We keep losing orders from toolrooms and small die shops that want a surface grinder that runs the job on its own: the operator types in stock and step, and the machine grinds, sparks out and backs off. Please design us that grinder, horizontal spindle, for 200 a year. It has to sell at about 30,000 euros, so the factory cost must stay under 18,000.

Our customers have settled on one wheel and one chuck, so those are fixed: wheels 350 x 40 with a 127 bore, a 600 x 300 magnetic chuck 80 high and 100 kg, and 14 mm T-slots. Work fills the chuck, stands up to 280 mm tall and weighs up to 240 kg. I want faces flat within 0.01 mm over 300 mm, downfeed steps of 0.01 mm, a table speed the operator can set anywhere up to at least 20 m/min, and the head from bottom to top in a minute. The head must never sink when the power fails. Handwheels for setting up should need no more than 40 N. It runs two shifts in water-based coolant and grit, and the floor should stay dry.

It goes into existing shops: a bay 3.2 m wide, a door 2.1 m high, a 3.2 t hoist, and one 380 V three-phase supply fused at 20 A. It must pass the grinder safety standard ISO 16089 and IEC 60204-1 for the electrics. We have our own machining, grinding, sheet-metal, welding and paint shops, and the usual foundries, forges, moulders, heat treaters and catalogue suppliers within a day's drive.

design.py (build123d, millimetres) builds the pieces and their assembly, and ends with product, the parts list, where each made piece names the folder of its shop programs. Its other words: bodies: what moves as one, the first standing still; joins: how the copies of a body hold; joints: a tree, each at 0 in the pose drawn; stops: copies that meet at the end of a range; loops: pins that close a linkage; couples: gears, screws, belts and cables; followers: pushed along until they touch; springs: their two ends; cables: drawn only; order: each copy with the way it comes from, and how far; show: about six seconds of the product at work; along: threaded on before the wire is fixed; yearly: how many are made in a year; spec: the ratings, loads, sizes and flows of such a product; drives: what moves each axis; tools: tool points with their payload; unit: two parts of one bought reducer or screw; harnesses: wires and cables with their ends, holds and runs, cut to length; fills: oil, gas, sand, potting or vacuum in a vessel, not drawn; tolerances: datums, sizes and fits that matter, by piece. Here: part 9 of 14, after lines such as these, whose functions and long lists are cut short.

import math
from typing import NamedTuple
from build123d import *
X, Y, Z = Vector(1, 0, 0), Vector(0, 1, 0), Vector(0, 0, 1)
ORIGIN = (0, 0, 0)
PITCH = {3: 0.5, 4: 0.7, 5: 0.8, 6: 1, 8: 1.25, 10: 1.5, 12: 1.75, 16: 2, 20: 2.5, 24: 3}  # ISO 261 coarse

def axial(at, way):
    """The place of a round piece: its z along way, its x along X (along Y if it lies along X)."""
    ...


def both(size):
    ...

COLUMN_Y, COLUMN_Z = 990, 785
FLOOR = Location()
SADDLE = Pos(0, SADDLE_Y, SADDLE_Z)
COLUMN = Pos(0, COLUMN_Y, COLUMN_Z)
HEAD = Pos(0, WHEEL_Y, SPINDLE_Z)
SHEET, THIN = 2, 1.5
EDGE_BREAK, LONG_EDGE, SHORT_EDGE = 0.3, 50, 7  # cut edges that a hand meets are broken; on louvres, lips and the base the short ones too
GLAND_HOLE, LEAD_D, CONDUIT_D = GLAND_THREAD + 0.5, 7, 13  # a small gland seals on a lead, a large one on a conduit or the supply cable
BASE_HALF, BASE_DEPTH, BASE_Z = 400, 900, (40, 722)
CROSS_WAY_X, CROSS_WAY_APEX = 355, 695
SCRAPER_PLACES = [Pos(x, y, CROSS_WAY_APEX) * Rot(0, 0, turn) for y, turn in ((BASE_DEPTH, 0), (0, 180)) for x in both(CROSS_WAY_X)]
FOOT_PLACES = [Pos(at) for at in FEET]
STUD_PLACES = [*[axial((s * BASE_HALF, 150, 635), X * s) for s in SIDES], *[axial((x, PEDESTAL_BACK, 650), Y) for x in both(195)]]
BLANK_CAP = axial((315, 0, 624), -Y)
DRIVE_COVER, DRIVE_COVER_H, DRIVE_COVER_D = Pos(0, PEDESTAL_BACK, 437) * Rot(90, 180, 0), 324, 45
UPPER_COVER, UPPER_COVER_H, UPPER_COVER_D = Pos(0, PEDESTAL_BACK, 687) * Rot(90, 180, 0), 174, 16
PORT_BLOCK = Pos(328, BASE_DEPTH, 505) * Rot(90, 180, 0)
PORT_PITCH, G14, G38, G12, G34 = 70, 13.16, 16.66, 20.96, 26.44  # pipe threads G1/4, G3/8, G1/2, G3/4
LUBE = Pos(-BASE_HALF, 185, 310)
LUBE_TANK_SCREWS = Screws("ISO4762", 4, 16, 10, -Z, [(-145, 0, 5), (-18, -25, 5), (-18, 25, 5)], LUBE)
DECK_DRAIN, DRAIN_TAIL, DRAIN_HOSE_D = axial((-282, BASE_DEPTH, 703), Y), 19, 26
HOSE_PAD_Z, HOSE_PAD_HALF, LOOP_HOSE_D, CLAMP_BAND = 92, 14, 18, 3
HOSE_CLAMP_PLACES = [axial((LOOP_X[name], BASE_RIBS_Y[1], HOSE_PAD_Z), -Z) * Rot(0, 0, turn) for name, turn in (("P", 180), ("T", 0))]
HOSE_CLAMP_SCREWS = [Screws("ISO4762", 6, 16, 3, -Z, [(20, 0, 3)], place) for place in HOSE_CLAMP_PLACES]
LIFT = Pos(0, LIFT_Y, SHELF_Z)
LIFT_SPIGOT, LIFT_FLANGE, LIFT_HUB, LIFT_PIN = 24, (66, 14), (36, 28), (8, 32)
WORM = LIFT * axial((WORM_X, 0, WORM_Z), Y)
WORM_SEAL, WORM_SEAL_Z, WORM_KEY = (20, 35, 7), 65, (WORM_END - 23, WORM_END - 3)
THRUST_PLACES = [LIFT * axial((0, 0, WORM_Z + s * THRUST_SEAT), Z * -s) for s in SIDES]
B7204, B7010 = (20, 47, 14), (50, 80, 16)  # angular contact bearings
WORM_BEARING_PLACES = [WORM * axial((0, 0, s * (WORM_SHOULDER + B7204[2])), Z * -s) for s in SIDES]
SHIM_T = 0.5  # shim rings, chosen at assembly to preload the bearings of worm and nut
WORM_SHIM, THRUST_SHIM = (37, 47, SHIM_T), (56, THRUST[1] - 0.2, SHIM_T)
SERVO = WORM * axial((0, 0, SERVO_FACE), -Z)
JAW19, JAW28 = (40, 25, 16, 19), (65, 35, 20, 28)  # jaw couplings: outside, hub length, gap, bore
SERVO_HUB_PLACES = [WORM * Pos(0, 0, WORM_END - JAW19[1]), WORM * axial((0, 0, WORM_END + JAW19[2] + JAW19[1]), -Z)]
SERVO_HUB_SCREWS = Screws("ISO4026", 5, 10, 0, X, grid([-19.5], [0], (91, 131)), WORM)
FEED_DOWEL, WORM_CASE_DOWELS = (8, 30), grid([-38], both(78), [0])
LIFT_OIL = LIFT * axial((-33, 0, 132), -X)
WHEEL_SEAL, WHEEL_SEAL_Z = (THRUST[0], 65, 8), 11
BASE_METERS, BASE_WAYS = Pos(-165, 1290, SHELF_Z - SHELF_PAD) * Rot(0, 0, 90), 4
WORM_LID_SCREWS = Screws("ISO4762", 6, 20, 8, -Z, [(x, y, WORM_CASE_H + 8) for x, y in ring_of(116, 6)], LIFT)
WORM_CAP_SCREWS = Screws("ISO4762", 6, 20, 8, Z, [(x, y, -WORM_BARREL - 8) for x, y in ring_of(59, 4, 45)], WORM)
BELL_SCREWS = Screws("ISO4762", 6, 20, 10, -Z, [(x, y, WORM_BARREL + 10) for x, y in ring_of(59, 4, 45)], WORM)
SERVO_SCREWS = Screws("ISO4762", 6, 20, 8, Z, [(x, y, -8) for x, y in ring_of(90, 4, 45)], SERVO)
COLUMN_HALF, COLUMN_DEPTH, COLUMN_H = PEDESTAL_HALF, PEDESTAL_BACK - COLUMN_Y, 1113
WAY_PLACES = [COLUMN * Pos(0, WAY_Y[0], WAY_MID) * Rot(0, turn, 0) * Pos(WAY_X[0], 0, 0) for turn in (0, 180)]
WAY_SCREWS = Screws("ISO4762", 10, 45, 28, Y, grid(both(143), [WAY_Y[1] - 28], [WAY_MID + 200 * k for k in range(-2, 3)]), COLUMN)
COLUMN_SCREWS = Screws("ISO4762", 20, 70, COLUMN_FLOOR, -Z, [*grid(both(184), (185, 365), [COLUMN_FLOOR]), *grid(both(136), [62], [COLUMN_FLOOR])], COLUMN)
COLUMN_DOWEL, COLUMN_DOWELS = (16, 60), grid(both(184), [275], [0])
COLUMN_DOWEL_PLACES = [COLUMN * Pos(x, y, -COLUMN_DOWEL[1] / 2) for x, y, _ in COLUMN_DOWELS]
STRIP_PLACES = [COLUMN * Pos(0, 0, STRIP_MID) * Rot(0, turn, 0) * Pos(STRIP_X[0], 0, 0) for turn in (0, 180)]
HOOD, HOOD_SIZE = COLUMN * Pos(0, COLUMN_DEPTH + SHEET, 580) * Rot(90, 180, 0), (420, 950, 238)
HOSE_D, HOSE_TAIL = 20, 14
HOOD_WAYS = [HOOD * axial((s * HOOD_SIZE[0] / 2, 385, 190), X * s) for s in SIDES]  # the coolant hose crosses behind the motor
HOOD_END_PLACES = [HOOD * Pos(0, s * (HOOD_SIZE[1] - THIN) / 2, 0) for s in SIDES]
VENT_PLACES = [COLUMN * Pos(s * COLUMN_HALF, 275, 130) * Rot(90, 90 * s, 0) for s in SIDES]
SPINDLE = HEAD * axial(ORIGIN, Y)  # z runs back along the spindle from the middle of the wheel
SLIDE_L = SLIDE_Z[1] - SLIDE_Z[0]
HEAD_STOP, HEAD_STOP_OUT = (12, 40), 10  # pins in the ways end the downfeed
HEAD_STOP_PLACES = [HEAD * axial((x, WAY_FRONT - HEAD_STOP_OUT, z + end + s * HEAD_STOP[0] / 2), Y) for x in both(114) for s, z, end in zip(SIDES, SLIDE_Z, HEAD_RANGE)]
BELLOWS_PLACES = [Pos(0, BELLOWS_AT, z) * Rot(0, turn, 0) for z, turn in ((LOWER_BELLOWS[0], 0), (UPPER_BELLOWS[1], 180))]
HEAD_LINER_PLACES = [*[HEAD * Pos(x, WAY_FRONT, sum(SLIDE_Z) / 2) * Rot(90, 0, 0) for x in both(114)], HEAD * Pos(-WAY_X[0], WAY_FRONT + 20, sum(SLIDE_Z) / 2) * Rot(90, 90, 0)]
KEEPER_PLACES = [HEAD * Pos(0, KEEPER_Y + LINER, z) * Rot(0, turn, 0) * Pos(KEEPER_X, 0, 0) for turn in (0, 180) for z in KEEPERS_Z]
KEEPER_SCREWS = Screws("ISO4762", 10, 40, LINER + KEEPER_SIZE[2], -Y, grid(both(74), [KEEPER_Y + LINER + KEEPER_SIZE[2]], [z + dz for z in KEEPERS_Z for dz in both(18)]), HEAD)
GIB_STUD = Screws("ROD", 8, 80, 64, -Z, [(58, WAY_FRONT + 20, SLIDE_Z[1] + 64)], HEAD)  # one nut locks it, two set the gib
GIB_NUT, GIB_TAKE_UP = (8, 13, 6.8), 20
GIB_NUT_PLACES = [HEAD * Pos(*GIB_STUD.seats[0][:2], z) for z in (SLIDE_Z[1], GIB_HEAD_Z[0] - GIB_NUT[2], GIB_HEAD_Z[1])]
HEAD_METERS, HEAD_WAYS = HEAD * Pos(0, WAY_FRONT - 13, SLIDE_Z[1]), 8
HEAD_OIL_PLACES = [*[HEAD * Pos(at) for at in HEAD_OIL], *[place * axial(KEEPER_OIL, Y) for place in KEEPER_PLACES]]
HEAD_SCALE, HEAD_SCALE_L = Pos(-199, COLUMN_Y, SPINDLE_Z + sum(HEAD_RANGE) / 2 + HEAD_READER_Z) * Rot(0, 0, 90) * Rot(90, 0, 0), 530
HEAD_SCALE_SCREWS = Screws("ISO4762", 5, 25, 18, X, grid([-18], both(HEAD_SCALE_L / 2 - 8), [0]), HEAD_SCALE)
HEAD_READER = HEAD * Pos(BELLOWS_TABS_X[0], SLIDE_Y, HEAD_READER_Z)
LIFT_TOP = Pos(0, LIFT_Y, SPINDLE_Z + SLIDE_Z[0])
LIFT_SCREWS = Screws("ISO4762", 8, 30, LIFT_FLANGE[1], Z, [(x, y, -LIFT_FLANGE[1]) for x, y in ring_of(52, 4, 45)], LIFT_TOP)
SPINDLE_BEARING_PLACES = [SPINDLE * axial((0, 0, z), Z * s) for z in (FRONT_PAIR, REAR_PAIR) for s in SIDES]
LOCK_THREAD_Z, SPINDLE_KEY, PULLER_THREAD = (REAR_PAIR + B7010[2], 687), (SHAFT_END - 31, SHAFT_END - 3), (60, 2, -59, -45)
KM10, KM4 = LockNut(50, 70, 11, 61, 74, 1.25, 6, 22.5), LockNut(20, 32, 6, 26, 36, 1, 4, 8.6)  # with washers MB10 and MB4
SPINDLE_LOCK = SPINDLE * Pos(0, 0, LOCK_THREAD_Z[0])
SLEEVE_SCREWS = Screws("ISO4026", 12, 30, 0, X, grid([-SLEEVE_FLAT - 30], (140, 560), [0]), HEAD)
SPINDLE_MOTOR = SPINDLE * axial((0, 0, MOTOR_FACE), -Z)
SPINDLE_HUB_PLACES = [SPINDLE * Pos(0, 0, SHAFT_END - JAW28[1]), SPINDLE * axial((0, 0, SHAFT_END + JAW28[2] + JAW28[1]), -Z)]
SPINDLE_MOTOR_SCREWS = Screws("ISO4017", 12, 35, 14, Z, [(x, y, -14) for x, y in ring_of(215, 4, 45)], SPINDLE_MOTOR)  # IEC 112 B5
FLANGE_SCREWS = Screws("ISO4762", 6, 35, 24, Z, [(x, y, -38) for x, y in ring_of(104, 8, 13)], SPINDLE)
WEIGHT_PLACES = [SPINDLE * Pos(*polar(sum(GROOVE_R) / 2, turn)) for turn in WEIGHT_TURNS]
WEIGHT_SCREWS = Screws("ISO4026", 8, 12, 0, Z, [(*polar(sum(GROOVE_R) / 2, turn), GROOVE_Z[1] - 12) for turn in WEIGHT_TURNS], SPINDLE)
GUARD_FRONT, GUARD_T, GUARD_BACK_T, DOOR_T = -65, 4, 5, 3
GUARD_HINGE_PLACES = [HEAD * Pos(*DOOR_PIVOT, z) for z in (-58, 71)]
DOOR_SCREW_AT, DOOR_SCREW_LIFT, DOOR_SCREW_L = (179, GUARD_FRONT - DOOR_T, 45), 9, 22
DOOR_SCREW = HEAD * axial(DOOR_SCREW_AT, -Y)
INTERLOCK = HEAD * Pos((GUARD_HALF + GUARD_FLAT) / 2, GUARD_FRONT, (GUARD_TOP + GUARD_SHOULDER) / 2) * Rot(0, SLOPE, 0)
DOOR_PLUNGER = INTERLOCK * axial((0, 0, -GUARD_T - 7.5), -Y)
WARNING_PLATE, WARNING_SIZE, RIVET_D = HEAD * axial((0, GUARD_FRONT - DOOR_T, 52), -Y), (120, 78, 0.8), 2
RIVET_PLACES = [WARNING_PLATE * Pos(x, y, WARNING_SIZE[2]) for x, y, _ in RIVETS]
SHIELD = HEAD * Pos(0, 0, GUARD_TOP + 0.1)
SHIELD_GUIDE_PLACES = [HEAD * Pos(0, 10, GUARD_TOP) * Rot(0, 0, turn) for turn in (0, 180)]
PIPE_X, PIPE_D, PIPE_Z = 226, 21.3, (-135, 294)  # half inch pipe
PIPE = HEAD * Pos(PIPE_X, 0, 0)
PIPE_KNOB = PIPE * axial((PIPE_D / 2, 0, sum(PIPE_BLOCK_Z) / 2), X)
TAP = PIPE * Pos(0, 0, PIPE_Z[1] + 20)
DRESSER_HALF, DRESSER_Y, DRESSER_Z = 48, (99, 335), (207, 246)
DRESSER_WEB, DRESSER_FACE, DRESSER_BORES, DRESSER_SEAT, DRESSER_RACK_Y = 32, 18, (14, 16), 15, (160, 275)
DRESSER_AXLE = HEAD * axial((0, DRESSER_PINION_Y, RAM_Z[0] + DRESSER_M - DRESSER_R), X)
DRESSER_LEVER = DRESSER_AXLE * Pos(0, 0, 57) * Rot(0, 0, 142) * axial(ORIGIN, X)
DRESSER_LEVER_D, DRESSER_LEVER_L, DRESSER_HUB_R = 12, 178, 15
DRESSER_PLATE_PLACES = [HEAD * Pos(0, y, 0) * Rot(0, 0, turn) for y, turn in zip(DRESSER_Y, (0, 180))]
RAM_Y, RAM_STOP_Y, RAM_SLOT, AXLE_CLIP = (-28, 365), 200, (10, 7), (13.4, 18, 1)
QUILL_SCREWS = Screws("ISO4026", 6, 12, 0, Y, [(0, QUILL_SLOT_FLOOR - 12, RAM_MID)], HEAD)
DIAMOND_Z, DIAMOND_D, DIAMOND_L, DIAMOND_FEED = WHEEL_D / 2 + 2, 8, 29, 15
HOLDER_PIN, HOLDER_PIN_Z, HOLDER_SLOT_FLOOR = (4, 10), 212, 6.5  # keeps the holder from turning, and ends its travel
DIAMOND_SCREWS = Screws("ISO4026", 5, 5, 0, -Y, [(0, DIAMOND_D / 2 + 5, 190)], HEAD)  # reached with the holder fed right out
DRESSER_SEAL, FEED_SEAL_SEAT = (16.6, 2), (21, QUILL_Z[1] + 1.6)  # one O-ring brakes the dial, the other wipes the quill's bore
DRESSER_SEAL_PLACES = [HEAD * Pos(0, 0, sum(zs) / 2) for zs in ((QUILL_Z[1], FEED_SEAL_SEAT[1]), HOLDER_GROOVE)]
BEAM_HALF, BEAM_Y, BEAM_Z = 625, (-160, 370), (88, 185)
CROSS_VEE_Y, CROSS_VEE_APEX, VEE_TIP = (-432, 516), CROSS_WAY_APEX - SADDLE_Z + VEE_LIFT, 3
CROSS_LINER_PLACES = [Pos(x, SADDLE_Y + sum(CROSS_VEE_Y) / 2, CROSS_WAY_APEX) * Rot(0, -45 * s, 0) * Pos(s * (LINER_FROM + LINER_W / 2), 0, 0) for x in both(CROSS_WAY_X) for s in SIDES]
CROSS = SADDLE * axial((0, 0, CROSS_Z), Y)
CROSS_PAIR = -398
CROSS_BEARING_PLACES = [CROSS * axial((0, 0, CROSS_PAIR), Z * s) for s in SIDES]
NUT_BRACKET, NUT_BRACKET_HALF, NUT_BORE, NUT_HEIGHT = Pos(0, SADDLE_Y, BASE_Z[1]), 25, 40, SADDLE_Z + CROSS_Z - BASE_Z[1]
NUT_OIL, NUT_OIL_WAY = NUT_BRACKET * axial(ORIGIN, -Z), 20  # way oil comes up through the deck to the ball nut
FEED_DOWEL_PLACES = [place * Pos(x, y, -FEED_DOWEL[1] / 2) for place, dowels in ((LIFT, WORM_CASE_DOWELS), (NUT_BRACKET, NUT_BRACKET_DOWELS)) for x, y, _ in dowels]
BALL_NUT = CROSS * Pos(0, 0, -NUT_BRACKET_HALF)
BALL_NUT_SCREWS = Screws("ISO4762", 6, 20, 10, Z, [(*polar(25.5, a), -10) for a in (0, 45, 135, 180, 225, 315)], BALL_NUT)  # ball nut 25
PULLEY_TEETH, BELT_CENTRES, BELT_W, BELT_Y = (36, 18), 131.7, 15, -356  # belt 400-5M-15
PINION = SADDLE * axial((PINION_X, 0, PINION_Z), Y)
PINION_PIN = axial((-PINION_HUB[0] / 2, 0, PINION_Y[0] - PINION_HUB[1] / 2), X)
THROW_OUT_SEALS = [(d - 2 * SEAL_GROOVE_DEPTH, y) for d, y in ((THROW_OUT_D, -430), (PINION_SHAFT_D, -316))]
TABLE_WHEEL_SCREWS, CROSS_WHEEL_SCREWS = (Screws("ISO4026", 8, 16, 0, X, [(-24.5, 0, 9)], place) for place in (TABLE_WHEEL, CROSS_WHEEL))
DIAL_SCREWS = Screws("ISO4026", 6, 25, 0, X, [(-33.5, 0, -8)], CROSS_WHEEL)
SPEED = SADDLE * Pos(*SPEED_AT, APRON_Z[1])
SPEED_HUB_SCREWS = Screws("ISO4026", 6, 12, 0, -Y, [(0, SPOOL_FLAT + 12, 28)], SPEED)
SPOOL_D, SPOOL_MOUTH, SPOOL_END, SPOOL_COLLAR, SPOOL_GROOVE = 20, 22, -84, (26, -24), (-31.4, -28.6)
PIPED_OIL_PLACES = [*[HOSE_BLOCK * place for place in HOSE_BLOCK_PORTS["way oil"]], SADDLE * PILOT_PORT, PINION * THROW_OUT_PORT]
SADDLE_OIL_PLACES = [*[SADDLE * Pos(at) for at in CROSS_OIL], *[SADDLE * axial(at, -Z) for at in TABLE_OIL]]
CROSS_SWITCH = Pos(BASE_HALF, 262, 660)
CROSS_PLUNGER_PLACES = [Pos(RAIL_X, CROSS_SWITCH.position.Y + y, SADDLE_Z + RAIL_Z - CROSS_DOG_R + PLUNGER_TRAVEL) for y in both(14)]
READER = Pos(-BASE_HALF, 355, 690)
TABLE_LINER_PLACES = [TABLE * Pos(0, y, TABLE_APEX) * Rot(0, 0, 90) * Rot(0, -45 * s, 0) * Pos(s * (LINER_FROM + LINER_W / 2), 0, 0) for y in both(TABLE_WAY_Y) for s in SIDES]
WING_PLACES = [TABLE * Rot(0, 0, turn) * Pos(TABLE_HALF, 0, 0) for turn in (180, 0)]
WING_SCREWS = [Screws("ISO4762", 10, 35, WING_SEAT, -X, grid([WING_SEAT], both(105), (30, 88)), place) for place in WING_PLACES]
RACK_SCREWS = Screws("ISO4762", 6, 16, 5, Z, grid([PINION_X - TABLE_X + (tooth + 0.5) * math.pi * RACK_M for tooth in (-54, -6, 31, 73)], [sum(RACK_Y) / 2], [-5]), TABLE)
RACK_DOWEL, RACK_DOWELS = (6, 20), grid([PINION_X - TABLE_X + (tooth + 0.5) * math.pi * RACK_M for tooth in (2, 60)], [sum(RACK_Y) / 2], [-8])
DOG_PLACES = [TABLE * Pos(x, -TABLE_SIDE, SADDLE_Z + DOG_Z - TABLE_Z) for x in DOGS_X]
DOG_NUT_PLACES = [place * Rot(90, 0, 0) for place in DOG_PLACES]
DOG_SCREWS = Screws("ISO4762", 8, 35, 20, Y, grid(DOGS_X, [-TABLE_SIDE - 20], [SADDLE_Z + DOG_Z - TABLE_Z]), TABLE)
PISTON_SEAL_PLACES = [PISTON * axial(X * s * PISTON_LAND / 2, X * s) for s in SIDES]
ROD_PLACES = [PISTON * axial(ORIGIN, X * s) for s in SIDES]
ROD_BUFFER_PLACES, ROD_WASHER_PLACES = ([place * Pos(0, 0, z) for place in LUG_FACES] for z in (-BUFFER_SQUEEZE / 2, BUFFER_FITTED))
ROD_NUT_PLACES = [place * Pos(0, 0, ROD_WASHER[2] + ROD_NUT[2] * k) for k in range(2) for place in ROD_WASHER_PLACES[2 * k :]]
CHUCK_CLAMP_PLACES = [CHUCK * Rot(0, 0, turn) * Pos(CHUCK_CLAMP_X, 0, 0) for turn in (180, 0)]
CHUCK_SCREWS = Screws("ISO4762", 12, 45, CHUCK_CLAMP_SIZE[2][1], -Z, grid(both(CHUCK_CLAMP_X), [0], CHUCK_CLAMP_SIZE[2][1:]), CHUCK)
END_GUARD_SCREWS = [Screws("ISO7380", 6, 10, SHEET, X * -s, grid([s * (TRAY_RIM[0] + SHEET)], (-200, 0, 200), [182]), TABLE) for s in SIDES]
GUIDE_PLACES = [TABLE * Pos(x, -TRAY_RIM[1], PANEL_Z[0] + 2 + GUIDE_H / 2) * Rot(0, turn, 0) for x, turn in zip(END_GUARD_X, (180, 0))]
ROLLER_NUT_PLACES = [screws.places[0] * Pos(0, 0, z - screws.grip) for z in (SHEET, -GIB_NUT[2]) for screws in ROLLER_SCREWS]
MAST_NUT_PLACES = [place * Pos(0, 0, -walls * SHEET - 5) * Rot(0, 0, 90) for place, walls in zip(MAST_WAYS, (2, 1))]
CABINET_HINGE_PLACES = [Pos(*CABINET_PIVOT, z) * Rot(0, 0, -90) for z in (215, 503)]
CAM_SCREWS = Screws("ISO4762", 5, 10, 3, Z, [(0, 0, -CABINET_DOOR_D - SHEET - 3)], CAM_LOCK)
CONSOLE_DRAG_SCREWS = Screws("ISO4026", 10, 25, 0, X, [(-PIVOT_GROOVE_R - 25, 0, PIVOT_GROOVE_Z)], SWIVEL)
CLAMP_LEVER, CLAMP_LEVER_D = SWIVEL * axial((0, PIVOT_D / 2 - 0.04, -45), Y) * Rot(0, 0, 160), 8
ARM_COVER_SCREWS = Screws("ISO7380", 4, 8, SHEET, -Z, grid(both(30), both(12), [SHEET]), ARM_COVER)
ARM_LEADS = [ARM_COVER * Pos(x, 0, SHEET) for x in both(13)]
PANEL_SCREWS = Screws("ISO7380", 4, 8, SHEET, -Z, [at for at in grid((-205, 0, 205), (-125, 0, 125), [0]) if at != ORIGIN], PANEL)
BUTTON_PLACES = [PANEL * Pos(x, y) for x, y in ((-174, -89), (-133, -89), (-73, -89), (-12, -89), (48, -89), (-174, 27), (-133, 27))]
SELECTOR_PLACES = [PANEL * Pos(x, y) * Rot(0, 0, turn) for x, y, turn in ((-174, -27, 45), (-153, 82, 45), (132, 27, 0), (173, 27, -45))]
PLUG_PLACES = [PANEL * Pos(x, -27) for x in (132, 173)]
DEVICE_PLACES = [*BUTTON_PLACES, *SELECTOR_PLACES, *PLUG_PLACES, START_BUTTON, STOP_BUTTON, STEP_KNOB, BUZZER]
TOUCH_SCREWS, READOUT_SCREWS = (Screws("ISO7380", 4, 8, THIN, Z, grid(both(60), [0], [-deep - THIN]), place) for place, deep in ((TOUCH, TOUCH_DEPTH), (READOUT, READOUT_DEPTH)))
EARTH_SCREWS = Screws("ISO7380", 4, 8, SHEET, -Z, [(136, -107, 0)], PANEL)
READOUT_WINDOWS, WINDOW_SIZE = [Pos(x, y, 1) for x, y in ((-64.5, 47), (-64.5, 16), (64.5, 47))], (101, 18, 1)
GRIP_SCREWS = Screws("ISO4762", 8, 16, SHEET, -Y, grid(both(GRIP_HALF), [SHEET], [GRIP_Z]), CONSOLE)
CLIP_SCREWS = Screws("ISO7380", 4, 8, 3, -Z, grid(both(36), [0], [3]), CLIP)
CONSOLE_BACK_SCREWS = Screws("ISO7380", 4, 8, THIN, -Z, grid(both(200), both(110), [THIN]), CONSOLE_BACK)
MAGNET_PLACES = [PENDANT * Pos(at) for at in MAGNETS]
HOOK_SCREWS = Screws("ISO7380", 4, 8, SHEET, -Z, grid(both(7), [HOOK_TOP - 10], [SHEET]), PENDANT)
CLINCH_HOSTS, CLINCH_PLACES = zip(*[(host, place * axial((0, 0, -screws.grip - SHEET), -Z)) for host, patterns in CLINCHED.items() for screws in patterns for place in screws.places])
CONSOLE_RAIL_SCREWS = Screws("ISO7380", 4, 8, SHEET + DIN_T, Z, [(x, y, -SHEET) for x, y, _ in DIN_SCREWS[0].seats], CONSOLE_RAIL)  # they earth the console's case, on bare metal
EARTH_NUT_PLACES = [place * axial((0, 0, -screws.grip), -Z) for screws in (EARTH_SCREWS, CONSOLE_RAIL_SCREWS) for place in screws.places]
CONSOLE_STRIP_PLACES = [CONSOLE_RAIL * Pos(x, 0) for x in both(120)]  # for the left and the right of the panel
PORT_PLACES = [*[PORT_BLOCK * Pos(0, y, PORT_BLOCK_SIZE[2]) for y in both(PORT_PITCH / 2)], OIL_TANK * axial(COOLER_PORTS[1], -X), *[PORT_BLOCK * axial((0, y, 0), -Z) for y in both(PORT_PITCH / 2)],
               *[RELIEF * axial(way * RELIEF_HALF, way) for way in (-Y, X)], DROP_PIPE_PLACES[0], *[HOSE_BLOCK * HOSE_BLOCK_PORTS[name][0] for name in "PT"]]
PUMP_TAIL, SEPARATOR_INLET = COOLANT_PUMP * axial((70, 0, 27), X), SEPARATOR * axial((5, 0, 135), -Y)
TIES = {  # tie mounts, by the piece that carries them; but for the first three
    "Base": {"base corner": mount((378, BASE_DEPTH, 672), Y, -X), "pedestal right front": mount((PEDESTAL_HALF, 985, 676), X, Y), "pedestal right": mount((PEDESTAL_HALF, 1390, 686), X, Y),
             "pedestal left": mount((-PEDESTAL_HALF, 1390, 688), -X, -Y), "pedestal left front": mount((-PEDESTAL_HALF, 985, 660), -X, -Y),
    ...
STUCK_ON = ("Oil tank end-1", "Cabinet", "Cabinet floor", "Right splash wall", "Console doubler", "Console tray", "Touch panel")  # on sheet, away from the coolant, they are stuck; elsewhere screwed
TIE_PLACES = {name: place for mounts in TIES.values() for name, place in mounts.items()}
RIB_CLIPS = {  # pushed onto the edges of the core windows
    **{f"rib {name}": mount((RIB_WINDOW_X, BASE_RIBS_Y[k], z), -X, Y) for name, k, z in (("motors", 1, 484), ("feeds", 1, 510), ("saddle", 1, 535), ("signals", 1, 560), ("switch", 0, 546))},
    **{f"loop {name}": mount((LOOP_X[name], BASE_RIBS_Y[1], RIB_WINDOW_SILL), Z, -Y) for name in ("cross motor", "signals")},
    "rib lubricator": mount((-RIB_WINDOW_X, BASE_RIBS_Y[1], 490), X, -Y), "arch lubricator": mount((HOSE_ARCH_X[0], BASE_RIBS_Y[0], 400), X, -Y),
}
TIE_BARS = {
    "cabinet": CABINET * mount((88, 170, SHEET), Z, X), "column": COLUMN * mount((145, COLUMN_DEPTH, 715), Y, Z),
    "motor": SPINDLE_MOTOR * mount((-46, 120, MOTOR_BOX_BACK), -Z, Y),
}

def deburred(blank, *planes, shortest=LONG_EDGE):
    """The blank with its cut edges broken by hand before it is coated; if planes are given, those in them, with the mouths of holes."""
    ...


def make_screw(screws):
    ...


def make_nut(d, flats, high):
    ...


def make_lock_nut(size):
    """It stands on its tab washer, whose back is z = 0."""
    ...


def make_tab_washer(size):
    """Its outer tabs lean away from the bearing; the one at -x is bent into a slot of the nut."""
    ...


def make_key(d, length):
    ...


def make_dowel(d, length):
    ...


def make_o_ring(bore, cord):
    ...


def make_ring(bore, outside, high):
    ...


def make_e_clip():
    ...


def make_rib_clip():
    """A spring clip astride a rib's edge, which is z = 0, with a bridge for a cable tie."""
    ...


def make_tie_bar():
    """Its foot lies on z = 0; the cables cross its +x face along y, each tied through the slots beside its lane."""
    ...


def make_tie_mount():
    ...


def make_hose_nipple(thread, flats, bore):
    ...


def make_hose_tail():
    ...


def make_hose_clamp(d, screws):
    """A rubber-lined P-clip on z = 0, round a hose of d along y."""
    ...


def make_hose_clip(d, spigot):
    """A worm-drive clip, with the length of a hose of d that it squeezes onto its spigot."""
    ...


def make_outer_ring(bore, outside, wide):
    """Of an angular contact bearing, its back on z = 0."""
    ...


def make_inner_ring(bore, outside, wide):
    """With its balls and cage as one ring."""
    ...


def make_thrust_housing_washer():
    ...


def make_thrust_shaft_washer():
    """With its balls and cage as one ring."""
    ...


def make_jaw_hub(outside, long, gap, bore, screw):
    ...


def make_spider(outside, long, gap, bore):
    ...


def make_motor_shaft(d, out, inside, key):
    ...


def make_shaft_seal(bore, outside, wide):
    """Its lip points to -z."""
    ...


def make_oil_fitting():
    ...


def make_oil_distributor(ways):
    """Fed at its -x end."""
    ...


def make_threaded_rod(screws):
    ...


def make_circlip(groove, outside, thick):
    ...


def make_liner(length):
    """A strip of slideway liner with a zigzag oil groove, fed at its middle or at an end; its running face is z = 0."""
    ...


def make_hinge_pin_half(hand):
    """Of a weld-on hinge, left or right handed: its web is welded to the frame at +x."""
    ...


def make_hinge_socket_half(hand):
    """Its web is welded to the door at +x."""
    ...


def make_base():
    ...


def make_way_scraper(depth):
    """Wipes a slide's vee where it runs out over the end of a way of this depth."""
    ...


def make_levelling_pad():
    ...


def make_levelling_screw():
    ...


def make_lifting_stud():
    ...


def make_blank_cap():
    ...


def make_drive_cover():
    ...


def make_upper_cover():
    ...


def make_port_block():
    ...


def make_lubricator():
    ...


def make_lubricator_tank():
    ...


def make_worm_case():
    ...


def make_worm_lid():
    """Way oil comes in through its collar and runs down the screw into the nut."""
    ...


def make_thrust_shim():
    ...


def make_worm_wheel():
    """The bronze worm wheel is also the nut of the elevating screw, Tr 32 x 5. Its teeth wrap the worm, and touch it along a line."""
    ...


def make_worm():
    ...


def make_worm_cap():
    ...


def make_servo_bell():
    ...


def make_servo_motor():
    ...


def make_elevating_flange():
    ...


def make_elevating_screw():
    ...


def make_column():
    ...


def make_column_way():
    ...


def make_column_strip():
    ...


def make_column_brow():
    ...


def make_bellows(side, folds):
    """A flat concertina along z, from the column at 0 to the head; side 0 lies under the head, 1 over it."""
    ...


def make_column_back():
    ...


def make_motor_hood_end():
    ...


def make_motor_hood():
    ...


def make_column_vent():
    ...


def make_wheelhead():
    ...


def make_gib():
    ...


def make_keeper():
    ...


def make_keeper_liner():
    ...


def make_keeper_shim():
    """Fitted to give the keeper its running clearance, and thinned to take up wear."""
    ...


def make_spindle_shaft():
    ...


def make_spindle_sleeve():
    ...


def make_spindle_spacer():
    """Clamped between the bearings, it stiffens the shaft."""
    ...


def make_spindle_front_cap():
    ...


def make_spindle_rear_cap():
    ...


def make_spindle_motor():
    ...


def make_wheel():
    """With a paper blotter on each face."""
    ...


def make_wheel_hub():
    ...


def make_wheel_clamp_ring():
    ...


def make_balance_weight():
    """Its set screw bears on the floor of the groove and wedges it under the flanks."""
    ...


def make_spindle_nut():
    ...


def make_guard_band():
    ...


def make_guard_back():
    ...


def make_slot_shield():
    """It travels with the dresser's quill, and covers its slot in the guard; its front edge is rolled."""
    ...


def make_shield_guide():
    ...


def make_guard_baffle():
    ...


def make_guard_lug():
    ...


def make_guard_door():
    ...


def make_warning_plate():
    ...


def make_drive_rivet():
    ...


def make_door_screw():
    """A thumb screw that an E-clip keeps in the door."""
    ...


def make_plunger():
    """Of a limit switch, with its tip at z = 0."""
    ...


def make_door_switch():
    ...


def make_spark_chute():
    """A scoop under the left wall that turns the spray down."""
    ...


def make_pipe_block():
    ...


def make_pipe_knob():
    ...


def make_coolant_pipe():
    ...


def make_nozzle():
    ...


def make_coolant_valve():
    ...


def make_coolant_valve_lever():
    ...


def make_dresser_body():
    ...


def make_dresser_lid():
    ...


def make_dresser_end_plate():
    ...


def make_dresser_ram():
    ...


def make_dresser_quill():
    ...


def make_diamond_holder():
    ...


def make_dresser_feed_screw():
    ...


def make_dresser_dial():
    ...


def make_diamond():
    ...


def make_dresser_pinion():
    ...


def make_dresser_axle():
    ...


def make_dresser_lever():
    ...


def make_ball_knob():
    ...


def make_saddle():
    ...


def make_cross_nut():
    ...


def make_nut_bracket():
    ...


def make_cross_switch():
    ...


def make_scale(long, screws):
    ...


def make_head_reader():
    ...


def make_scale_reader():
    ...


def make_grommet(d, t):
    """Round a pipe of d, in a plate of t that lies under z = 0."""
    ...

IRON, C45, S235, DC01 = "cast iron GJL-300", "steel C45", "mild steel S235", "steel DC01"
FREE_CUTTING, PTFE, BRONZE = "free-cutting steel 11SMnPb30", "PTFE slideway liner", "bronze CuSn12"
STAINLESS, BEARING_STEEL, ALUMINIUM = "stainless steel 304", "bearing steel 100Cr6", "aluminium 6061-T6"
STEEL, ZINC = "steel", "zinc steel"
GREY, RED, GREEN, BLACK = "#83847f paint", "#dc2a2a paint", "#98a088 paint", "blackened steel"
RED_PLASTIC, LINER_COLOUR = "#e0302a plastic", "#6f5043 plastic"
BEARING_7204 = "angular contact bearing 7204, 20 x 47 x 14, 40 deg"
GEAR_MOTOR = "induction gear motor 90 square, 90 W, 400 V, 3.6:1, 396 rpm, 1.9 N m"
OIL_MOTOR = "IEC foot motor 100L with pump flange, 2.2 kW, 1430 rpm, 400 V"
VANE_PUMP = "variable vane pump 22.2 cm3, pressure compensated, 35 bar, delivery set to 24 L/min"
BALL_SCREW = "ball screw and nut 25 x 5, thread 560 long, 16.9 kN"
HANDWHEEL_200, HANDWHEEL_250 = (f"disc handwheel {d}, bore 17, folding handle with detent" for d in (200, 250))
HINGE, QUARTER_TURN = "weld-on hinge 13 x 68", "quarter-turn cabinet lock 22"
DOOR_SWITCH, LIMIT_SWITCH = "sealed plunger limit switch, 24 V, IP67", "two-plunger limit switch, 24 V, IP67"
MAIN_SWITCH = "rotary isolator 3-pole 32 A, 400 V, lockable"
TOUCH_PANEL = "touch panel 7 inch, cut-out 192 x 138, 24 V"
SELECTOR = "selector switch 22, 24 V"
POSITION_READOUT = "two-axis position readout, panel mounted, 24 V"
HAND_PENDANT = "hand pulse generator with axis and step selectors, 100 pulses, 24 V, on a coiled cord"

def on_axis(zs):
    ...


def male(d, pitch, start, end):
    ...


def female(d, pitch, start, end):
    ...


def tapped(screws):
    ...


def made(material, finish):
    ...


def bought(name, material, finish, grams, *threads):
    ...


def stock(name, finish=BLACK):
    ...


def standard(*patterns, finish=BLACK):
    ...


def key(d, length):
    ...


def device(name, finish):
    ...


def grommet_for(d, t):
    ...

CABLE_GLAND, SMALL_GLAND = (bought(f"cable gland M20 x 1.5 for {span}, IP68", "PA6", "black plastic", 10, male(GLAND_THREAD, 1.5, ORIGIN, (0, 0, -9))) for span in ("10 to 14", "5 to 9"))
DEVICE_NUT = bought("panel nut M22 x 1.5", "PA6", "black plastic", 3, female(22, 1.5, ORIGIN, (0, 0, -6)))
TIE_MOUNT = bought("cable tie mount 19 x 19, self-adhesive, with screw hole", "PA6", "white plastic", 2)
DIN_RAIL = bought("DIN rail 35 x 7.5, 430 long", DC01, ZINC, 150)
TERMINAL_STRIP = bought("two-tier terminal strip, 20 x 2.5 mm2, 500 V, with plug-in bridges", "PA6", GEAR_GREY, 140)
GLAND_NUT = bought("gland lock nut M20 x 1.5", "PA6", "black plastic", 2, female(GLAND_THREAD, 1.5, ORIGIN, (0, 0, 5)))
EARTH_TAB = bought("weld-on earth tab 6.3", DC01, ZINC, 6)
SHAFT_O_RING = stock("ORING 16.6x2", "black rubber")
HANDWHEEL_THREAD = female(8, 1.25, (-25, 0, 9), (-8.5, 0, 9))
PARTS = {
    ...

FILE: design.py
    "cross screw": {
        "Cross ball screw": bought(BALL_SCREW, BEARING_STEEL, STEEL, 2300, male(20, 1, (0, 0, CROSS_PAIR - 26), (0, 0, CROSS_PAIR - 12))),
        "Feed bearing inner ring": len(CROSS_BEARING_PLACES) * bought(BEARING_7204, BEARING_STEEL, STEEL, 60),
        "Cross lock nut": bought("slotted lock nut KM4, M20 x 1", C45, BLACK, 20, female(KM4.d, 1, *on_axis((KM4.washer, KM4.washer + KM4.high)))),
        "Cross tab washer": bought("tab washer MB4, DIN 5406", DC01, STEEL, 4),
        "Cross screw pulley": bought("timing pulley 36-5M-15, bore 20", C45, BLACK, 380),
        "Feed key": key(20, 20),
        "Cross dial": made(FREE_CUTTING, "chrome"),
        "Dial set screw": standard(DIAL_SCREWS),
        "Cross handwheel": bought(HANDWHEEL_200, "bakelite", "black plastic", 900, HANDWHEEL_THREAD),
        "Handwheel key": key(17, 25),
        "Hub set screw": standard(CROSS_WHEEL_SCREWS),
    },
    "cross handle": {
        "Cross handle": bought(HANDWHEEL_200, "bakelite", "black plastic", 80),
    },
    "cross motor rotor": {
        "Cross motor shaft": bought(GEAR_MOTOR, C45, STEEL, 130),
        "Cross motor pulley": bought("timing pulley 18-5M-15, bore 15", C45, BLACK, 80),
    },
    "table handwheel": {
        "Table pinion shaft": made(C45, STEEL),
        "Table pinion": made(C45, STEEL),
        "Feed dowel": stock("ISO2338 8x30", STEEL),
        "Throw-out O-ring": stock("ORING 24.6x2", "black rubber"),
        "Shaft O-ring": SHAFT_O_RING,
        "Table handwheel": bought(HANDWHEEL_250, "bakelite", "black plastic", 1300, HANDWHEEL_THREAD),
        "Handwheel key": key(17, 25),
        "Hub set screw": standard(TABLE_WHEEL_SCREWS),
    },
    "table handle": {
        "Table handle": bought(HANDWHEEL_250, "bakelite", "black plastic", 100),
    },
    "speed lever": {
        "Throttle spool": made(C45, STEEL),
        "Shaft O-ring": SHAFT_O_RING,
        "Speed lever hub": made(FREE_CUTTING, BLACK),
        "Set screw M6x12": standard(SPEED_HUB_SCREWS),
        "Speed lever": made(FREE_CUTTING, "chrome"),
    },
    "table": {
        "Table": made(IRON, GREY),
        "Table way liner": len(TABLE_LINER_PLACES) * made(PTFE, LINER_COLOUR),
        "Table wing": len(WING_PLACES) * made(IRON, GREY),
        "Cap screw M10x35": standard(*WING_SCREWS),
        "Table rack": made(C45, STEEL),
        "Cap screw M6x16": standard(RACK_SCREWS),
        "Dowel 6x20": len(RACK_DOWELS) * stock("ISO2338 6x20", STEEL),
        "Table dog": len(DOG_PLACES) * made(C45, BLACK),
        "Dog T-nut": len(DOG_NUT_PLACES) * bought("T-slot nut DIN 508, M8 x 10", C45, BLACK, 12, female(8, 1.25, (0, 0, -4), (0, 0, -16))),
        "Cap screw M8x35": standard(DOG_SCREWS),
        "Piston": made(IRON, STEEL),
        "Piston seal": len(PISTON_SEAL_PLACES) * bought("piston seal U-cup 30 x 40 x 7", "rubber PU", "blue plastic", 4),
        "Piston rod": len(ROD_PLACES) * made(C45, "chrome"),
        "Piston rod nut": len(ROD_NUT_PLACES) * stock("ISO4035 M16", ZINC),
        "Piston rod washer": len(ROD_WASHER_PLACES) * stock("ISO7089 M16", ZINC),
        "Piston rod buffer": len(ROD_BUFFER_PLACES) * bought("buffer washer 16 x 30 x 6, 90 Shore A", "rubber PU", RED_PLASTIC, 4),
        "Magnetic chuck": bought("electromagnetic chuck 300 x 600, 110 V DC, 130 W", S235, STEEL, 100000),
        "Chuck clamp": len(CHUCK_CLAMP_PLACES) * made(C45, BLACK),
        "Chuck T-nut": len(CHUCK_CLAMP_PLACES) * bought("T-slot nut DIN 508, M12 x 14", C45, BLACK, 35, female(12, 1.75, (0, 0, -7), (0, 0, -23))),
        "Chuck clamp screw": standard(CHUCK_SCREWS),
        "Left end guard": made(DC01, GREY),
        "Right end guard": made(DC01, GREY),
        "Cable mast": made(S235, GREY),
        "Mast arm": made(S235, GREY),
        "Small cable gland": SMALL_GLAND,
        "Cable gland": CABLE_GLAND,
        "Cable gland nut": len(MAST_NUT_PLACES) * GLAND_NUT,
        "Button screw M6x10": standard(*END_GUARD_SCREWS, finish=ZINC),
        "Panel guide": len(GUIDE_PLACES) * made(DC01, GREY),
        "Lower front panel": made(DC01, GREY),
        "Upper front panel": made(DC01, GREY),
    },
    "door plunger": {
        "Door switch plunger": bought(DOOR_SWITCH, STAINLESS, STAINLESS, 10),
    },
    "front plunger": {
        "Limit switch plunger": bought(LIMIT_SWITCH, STAINLESS, STAINLESS, 10),
    },
    "rear plunger": {
        "Limit switch plunger": bought(LIMIT_SWITCH, STAINLESS, STAINLESS, 10),
    },
    "isolator knob": {
        "Isolator knob": bought(MAIN_SWITCH, "PA6", RED_PLASTIC, 30),
    },
    "cabinet door": {
        "Cabinet door": made(DC01, GREY),
        "Door gasket": bought("self-adhesive foam strip 12 x 6", "foam", "black rubber", 20),
        "Earth tab": EARTH_TAB,
        "Cabinet hinge socket half": len(CABINET_HINGE_PLACES) * bought(f"{HINGE}, right", S235, GREY, 30),
        "Cam lock": bought(QUARTER_TURN, "zinc", "chrome", 30, male(22, 1.5, ORIGIN, (0, 0, -16))),
        "Device nut": DEVICE_NUT,
    },
    "cam lock": {
        "Cam lock insert": bought(QUARTER_TURN, "zinc", "chrome", 15, *tapped(CAM_SCREWS._replace(grip=0))),
        "Cam lock tongue": bought("flat tongue 36 for a quarter-turn lock", S235, ZINC, 15),
        "Cap screw M5x10": standard(CAM_SCREWS, finish=ZINC),
    },
    "console arm": {
        "Console arm": made(S235, GREY),
        "Arm cap": made(S235, GREY),
        "Arm pivot": made(S235, STEEL),
        "Console socket": made(S235, GREY),
        "Small cable gland": SMALL_GLAND,
        "Cable gland nut": GLAND_NUT,
        "Drag screw": standard(CONSOLE_DRAG_SCREWS),
        "Console clamp lever": bought("adjustable clamping lever 63, stud M8 x 20", "zinc", "black paint", 70, male(CLAMP_LEVER_D, PITCH[CLAMP_LEVER_D], ORIGIN, (0, 0, 20))),
        "Arm end": made(S235, GREY),
        "Arm cover": made(DC01, GREY),
        "Arm grommet": len(ARM_LEADS) * grommet_for(LEAD_D, SHEET),
        "Button screw M4x8": standard(ARM_COVER_SCREWS, finish=ZINC),
    },

    "console": {
        "Console tray": made(DC01, GREY),
        "Console pivot": made(S235, GREY),
        "Console doubler": made(S235, GREY),
        "DIN rail": DIN_RAIL,
        "Terminal strip": len(CONSOLE_STRIP_PLACES) * TERMINAL_STRIP,
        "Tie mount": sum(len(TIES[host]) for host in STUCK_ON[-3:]) * TIE_MOUNT,
        "Console face": made(DC01, GREY),
        "Console left side": made(DC01, GREY),
        "Console right side": made(DC01, GREY),
        "Console back": made(DC01, GREY),
        "Control panel": made("aluminium 5052-H32", "aluminium"),
        "Button screw M4x8": standard(PANEL_SCREWS, TOUCH_SCREWS, READOUT_SCREWS, CLIP_SCREWS, HOOK_SCREWS, CONSOLE_BACK_SCREWS, CONSOLE_RAIL_SCREWS, EARTH_SCREWS, finish=ZINC),
        "Earth nut": len(EARTH_NUT_PLACES) * stock("ISO4032 M4", ZINC),
        "Clinch nut": len(CLINCH_PLACES) * stock("CLINCH M4", ZINC),
        "Touch panel": bought(TOUCH_PANEL, "ABS", "#3a3d42 plastic", 700, *tapped(TOUCH_SCREWS)),
        "Touch screen": bought(TOUCH_PANEL, "PET", "#c9ced8 plastic", 30),
        "Touch panel stirrup": made(DC01, ZINC),
        "Readout": bought(POSITION_READOUT, "ABS", "black plastic", 800, *tapped(READOUT_SCREWS)),
        "Readout keys": bought(POSITION_READOUT, "ABS", "#ecd68a plastic", 40),
        "Readout window": len(READOUT_WINDOWS) * bought(POSITION_READOUT, "acrylic", "#33502c plastic", 2),
        "Readout stirrup": made(DC01, ZINC),
        "Push button": len(BUTTON_PLACES) * device("lit push button 22, white, 24 V", "white plastic"),
        "Selector switch": len(SELECTOR_PLACES) * device(SELECTOR, "aluminium"),
        "Selector knob": len(SELECTOR_PLACES) * bought(SELECTOR, "PA6", "black plastic", 6),
        "Blanking plug": len(PLUG_PLACES) * device("blanking plug 22", "black plastic"),
        "Start button": device("lit push button 22, green, 24 V", "#18a860 plastic"),
        "Emergency stop button": device("emergency stop button 22, mushroom 40, 2 NC", RED_PLASTIC),
        "Emergency stop plate": bought("yellow legend ring 42 for an emergency stop", "PC", "#f0b020 plastic", 2),
        "Step knob": device("panel potentiometer 22, 10 kohm", "black plastic"),
        "Buzzer": device("flashing buzzer 22, 24 V", RED_PLASTIC),
        "Device nut": len(DEVICE_PLACES) * DEVICE_NUT,
        "Console handle": bought("bow handle 28 x 316, M8", "PA6-GF30", RED_PLASTIC, 260, *tapped(GRIP_SCREWS)),
        "Cap screw M8x16": standard(GRIP_SCREWS, finish=ZINC),
        "Paper clip": bought("wire clipboard clip 100", DC01, "chrome", 30),
        "Pendant": bought(HAND_PENDANT, "ABS", "black plastic", 280),
        "Pendant magnet": len(MAGNET_PLACES) * stock("MAGNET 20x3", STEEL),
        "Pendant hook": made(DC01, "black paint"),
    },
    "pendant dial": {
        "Pendant dial": bought(HAND_PENDANT, ALUMINIUM, "aluminium", 70),
    },
    "pump rotor": {
        "Pump motor shaft": bought(OIL_MOTOR, C45, STEEL, 1800),
        "Vane pump rotor": bought(VANE_PUMP, C45, STEEL, 700),
    },
}


def copies(places, piece):
    return [place * piece for place in places]


def fasteners(*patterns):
    return copies([place for screws in patterns for place in screws.places], make_screw(patterns[0]))


if __name__ == "__main__":
    assembly = Compound(children=[
        # base
        FLOOR * deburred(make_base(), *map(Plane.XY.offset, (BASE_Z[0], COLUMN_Z)), *map(Plane.YZ.offset, both(BASE_HALF)), Plane.XZ, shortest=SHORT_EDGE),  # Base-1
        *copies(SCRAPER_PLACES, make_way_scraper(BASE_Z[1] - CROSS_WAY_APEX)),  # Way scraper
        *copies(FOOT_PLACES, make_levelling_pad()),  # Levelling pad
        *copies(FOOT_PLACES, make_levelling_screw()),  # Levelling screw
        *copies(STUD_PLACES, make_lifting_stud()),  # Lifting stud
        BLANK_CAP * make_blank_cap(),  # Blank cap-1
        DRIVE_COVER * deburred(make_drive_cover(), shortest=SHORT_EDGE),  # Drive cover-1
        UPPER_COVER * deburred(make_upper_cover()),  # Upper cover-1
        PORT_BLOCK * make_port_block(),  # Port block-1
        *copies(PORT_PLACES, make_hose_nipple(G12, 27, 12)),  # Hose nipple
        *copies(HOSE_CLAMP_PLACES, make_hose_clamp(LOOP_HOSE_D, HOSE_CLAMP_SCREWS[0])),  # Hose clamp
        DECK_DRAIN * make_hose_tail(),  # Deck drain tail-1
        LUBE * make_lubricator(),  # Lubricator-1
        LUBE * make_lubricator_tank(),  # Lubricator tank-1
        *fasteners(LUBE_TANK_SCREWS),  # Lubricator tank screw
        *copies(TIE_PLACES.values(), make_tie_mount()),  # Tie mount
        *copies(RIB_CLIPS.values(), make_rib_clip()),  # Rib clip
        *copies(TIE_BARS.values(), make_tie_bar()),  # Tie bar
        # downfeed
        LIFT * make_worm_case(),  # Worm case-1
        *copies([*FEED_DOWEL_PLACES, PINION * PINION_PIN], make_dowel(*FEED_DOWEL)),  # Feed dowel
        LIFT * axial((0, 0, WHEEL_SEAL_Z), -Z) * make_shaft_seal(*WHEEL_SEAL),  # Worm wheel seal-1
        WORM * Pos(0, 0, WORM_SEAL_Z) * make_shaft_seal(*WORM_SEAL),  # Worm shaft seal-1
        *copies([LIFT_OIL, NUT_OIL, *HEAD_OIL_PLACES, *SADDLE_OIL_PLACES, *PIPED_OIL_PLACES], make_oil_fitting()),  # Oil fitting
        BASE_METERS * make_oil_distributor(BASE_WAYS),  # Base oil distributor-1
        LIFT * make_worm_lid(),  # Worm case lid-1
        *fasteners(WORM_LID_SCREWS, WORM_CAP_SCREWS, BELL_SCREWS, SERVO_SCREWS, BALL_NUT_SCREWS),  # Feed flange screw
        *copies(THRUST_PLACES, make_thrust_housing_washer()),  # Thrust bearing housing washer
        *copies([*WORM_BEARING_PLACES, *CROSS_BEARING_PLACES], make_outer_ring(*B7204)),  # Feed bearing outer ring
        WORM * make_worm_cap(),  # Worm bearing cap-1
        WORM_BEARING_PLACES[0] * Pos(0, 0, -SHIM_T) * make_ring(*WORM_SHIM),  # Worm shim-1
        THRUST_PLACES[1] * Pos(0, 0, -SHIM_T) * make_thrust_shim(),  # Thrust shim-1
        WORM * make_servo_bell(),  # Servo bell-1
        SERVO * make_servo_motor(),  # Servo motor-1
        LIFT * make_worm_wheel(),  # Worm wheel-1
        *copies(THRUST_PLACES, make_thrust_shaft_washer()),  # Thrust bearing shaft washer
        WORM * make_worm(),  # Worm-1
        *copies([*WORM_BEARING_PLACES, *CROSS_BEARING_PLACES], make_inner_ring(*B7204)),  # Feed bearing inner ring
        *copies([WORM * Pos(0, 0, WORM_KEY[0]), CROSS * Pos((20 - 19) / 2, 0, BELT_Y - 14)], make_key(19, 20)),  # Feed key
        *copies(SERVO_HUB_PLACES, make_jaw_hub(*JAW19, 5)),  # Servo coupling hub
        SERVO_HUB_PLACES[0] * make_spider(*JAW19),  # Servo coupling spider-1
        *fasteners(SERVO_HUB_SCREWS),  # Servo coupling set screw
        SERVO * make_motor_shaft(19, 35, 119.9, 20),  # Servo motor shaft-1
        LIFT_TOP * make_elevating_screw(),  # Elevating screw-1
        LIFT_TOP * make_elevating_flange(),  # Elevating flange-1
        LIFT_TOP * axial((-LIFT_PIN[1] / 2, 0, LIFT_HUB[1] / 2), X) * make_dowel(*LIFT_PIN),  # Elevating screw pin-1
        *fasteners(LIFT_SCREWS),  # Elevating flange screw
        # column
        COLUMN * deburred(make_column(), *map(Plane.XY.offset, (0, COLUMN_H)), Plane.ZX.offset(COLUMN_DEPTH)),  # Column-1
        *fasteners(COLUMN_SCREWS),  # Column screw
        *copies(COLUMN_DOWEL_PLACES, make_dowel(*COLUMN_DOWEL)),  # Column dowel
        *copies(WAY_PLACES, make_column_way()),  # Column way
        *fasteners(WAY_SCREWS),  # Column way screw
        *copies(HEAD_STOP_PLACES, make_dowel(*HEAD_STOP)),  # Head stop pin
        *copies(STRIP_PLACES, deburred(make_column_strip())),  # Column strip
        COLUMN * deburred(make_column_brow()),  # Column brow-1
        BELLOWS_PLACES[0] * make_bellows(0, 19),  # Lower bellows-1
        BELLOWS_PLACES[1] * make_bellows(1, 17),  # Upper bellows-1
        COLUMN * deburred(make_column_back()),  # Column back-1
        HOOD * deburred(make_motor_hood(), shortest=SHORT_EDGE),  # Motor hood-1
        *copies(HOOD_END_PLACES, deburred(make_motor_hood_end())),  # Motor hood end
        *copies(HOOD_WAYS, make_grommet(HOSE_D, THIN)),  # Hood grommet
        *copies(VENT_PLACES, deburred(make_column_vent(), shortest=SHORT_EDGE)),  # Column vent
        # wheelhead and spindle
        HEAD * make_wheelhead(),  # Wheelhead-1
        *copies(HEAD_LINER_PLACES, make_liner(SLIDE_L)),  # Head way liner
        HEAD * make_gib(),  # Gib-1
        GIB_STUD.places[0] * make_threaded_rod(GIB_STUD),  # Gib stud-1
        *copies([*GIB_NUT_PLACES, *ROLLER_NUT_PLACES], make_nut(*GIB_NUT)),  # Nut M8
        HEAD_METERS * make_oil_distributor(HEAD_WAYS),  # Head oil distributor-1
        *copies(KEEPER_PLACES, make_keeper()),  # Keeper
        *copies(KEEPER_PLACES, make_keeper_liner()),  # Keeper liner
        *copies(KEEPER_PLACES, make_keeper_shim()),  # Keeper shim
        *fasteners(KEEPER_SCREWS),  # Keeper screw
        SPINDLE * make_spindle_sleeve(),  # Spindle sleeve-1
        *fasteners(SLEEVE_SCREWS),  # Sleeve set screw
        *copies(SPINDLE_BEARING_PLACES, make_outer_ring(*B7010)),  # Spindle bearing outer ring
        SPINDLE * make_spindle_front_cap(),  # Spindle front cap-1
        SPINDLE * make_spindle_rear_cap(),  # Spindle rear cap-1
        SPINDLE_MOTOR * make_spindle_motor(),  # Spindle motor-1
        *fasteners(SPINDLE_MOTOR_SCREWS),  # Spindle motor screw
        SPINDLE * make_spindle_shaft(),  # Spindle shaft-1
        *copies(SPINDLE_BEARING_PLACES, make_inner_ring(*B7010)),  # Spindle bearing inner ring
        SPINDLE * make_spindle_spacer(),  # Spindle spacer-1
        SPINDLE_LOCK * make_lock_nut(KM10),  # Spindle lock nut-1
        SPINDLE_LOCK * make_tab_washer(KM10),  # Spindle tab washer-1
        SPINDLE * Pos(0, 0, SPINDLE_KEY[0]) * make_key(28, 28),  # Spindle key-1
        *copies(SPINDLE_HUB_PLACES, make_jaw_hub(*JAW28, 8)),  # Spindle coupling hub
        SPINDLE_HUB_PLACES[0] * make_spider(*JAW28),  # Spindle coupling spider-1
        SPINDLE_MOTOR * make_motor_shaft(28, 60, 259.9, 45),  # Spindle motor shaft-1
        SPINDLE * make_wheel_hub(),  # Wheel hub-1
        SPINDLE * make_wheel(),  # Grinding wheel-1
        SPINDLE * make_wheel_clamp_ring(),  # Wheel clamp ring-1
        *fasteners(FLANGE_SCREWS),  # Wheel flange screw
        *copies(WEIGHT_PLACES, make_balance_weight()),  # Balance weight
        *fasteners(WEIGHT_SCREWS),  # Balance weight set screw
        SPINDLE * make_spindle_nut(),  # Spindle nut-1
        # wheel guard and coolant pipe
        HEAD * deburred(make_guard_band()),  # Wheel guard band-1
        HEAD * deburred(make_guard_back()),  # Wheel guard back-1
        HEAD * make_guard_baffle(),  # Wheel guard baffle-1
        HEAD * make_guard_lug(),  # Wheel guard lug-1
        HEAD * make_pipe_block(),  # Pipe block-1
        *copies(GUARD_HINGE_PLACES, make_hinge_pin_half(1)),  # Guard hinge pin half
        SHIELD * make_slot_shield(),  # Slot shield-1
        *copies(SHIELD_GUIDE_PLACES, make_shield_guide()),  # Shield guide
        HEAD * make_spark_chute(),  # Spark chute-1
        INTERLOCK * make_door_switch(),  # Door interlock switch-1
        DOOR_PLUNGER * make_plunger(),  # Door switch plunger-1
        PIPE * make_coolant_pipe(),  # Coolant pipe-1

        PIPE_KNOB * make_pipe_knob(),  # Pipe clamp knob-1
        PIPE * Pos(0, 0, PIPE_Z[0]) * make_nozzle(),  # Coolant nozzle-1
        TAP * make_coolant_valve(),  # Coolant valve-1
        *copies([PUMP_TAIL * Pos(0, 0, 14), TAP * Pos(0, 0, 40)], make_hose_clip(HOSE_D, HOSE_TAIL)),  # Coolant hose clip
        TAP * make_coolant_valve_lever(),  # Coolant valve lever-1
        HEAD * deburred(make_guard_door()),  # Guard door-1
        WARNING_PLATE * deburred(make_warning_plate()),  # Warning plate-1
        *copies(RIVET_PLACES, make_drive_rivet()),  # Warning plate rivet
        *copies(GUARD_HINGE_PLACES, make_hinge_socket_half(1)),  # Guard hinge socket half
        DOOR_SCREW * make_door_screw(),  # Door screw-1
        DOOR_SCREW * Pos(0, 0, -DOOR_T - DOOR_SCREW_LIFT - 0.7) * Rot(0, 0, 180) * make_e_clip(),  # Door screw clip-1
        # overhead dresser
        HEAD * make_dresser_body(),  # Dresser body-1
        HEAD * make_dresser_lid(),  # Dresser lid-1
        HEAD * Pos(0, RAM_STOP_Y, DRESSER_Z[1] - 6) * make_dowel(8, 24),  # Dresser stop pin-1
        *copies(DRESSER_PLATE_PLACES, make_dresser_end_plate()),  # Dresser end plate
        HEAD * make_dresser_ram(),  # Dresser ram-1
        HEAD * make_dresser_quill(),  # Dresser quill-1
        *fasteners(QUILL_SCREWS, SPEED_HUB_SCREWS),  # Set screw M6x12
        HEAD * make_dresser_feed_screw(),  # Dresser feed screw-1
        HEAD * make_dresser_dial(),  # Dresser dial-1
        *copies([*DRESSER_SEAL_PLACES, PINION * Pos(0, 0, THROW_OUT_SEALS[1][1]), SPEED * Pos(0, 0, sum(SPOOL_GROOVE) / 2)], make_o_ring(*DRESSER_SEAL)),  # Shaft O-ring
        HEAD * make_diamond_holder(),  # Diamond holder-1
        HEAD * axial((0, HOLDER_SLOT_FLOOR + 0.2, HOLDER_PIN_Z), Y) * make_dowel(*HOLDER_PIN),  # Quill pin-1
        HEAD * Pos(0, 0, DIAMOND_Z) * make_diamond(),  # Dressing diamond-1
        *fasteners(DIAMOND_SCREWS),  # Diamond set screw
        DRESSER_AXLE * make_dresser_pinion(),  # Dresser pinion-1
        DRESSER_AXLE * make_dresser_axle(),  # Dresser axle-1
        DRESSER_AXLE * Pos(0, 0, 0.6 - DRESSER_WEB) * make_circlip(*AXLE_CLIP),  # Dresser axle circlip-1
        DRESSER_LEVER * make_dresser_lever(),  # Dresser lever-1
        DRESSER_LEVER * Pos(0, 0, DRESSER_LEVER_L) * make_ball_knob(),  # Dresser knob-1
        # saddle and cross feed
        NUT_BRACKET * make_nut_bracket(),  # Cross nut bracket-1
        BALL_NUT * make_cross_nut(),  # Cross ball nut-1
        CROSS_SWITCH * make_cross_switch(),  # Cross limit switch-1
        *copies(CROSS_PLUNGER_PLACES, make_plunger()),  # Limit switch plunger
        READER * make_scale_reader(),  # Scale reader-1
        HEAD_SCALE * make_scale(HEAD_SCALE_L, HEAD_SCALE_SCREWS),  # Vertical scale-1
        HEAD_READER * make_head_reader(),  # Vertical scale reader-1
        SADDLE * deburred(make_saddle(), *map(Plane.YZ.offset, both(BEAM_HALF))),  # Saddle-1
        *copies(CROSS_LINER_PLACES, make_liner(CROSS_VEE_Y[1] - CROSS_VEE_Y[0])),  # Cross way liner
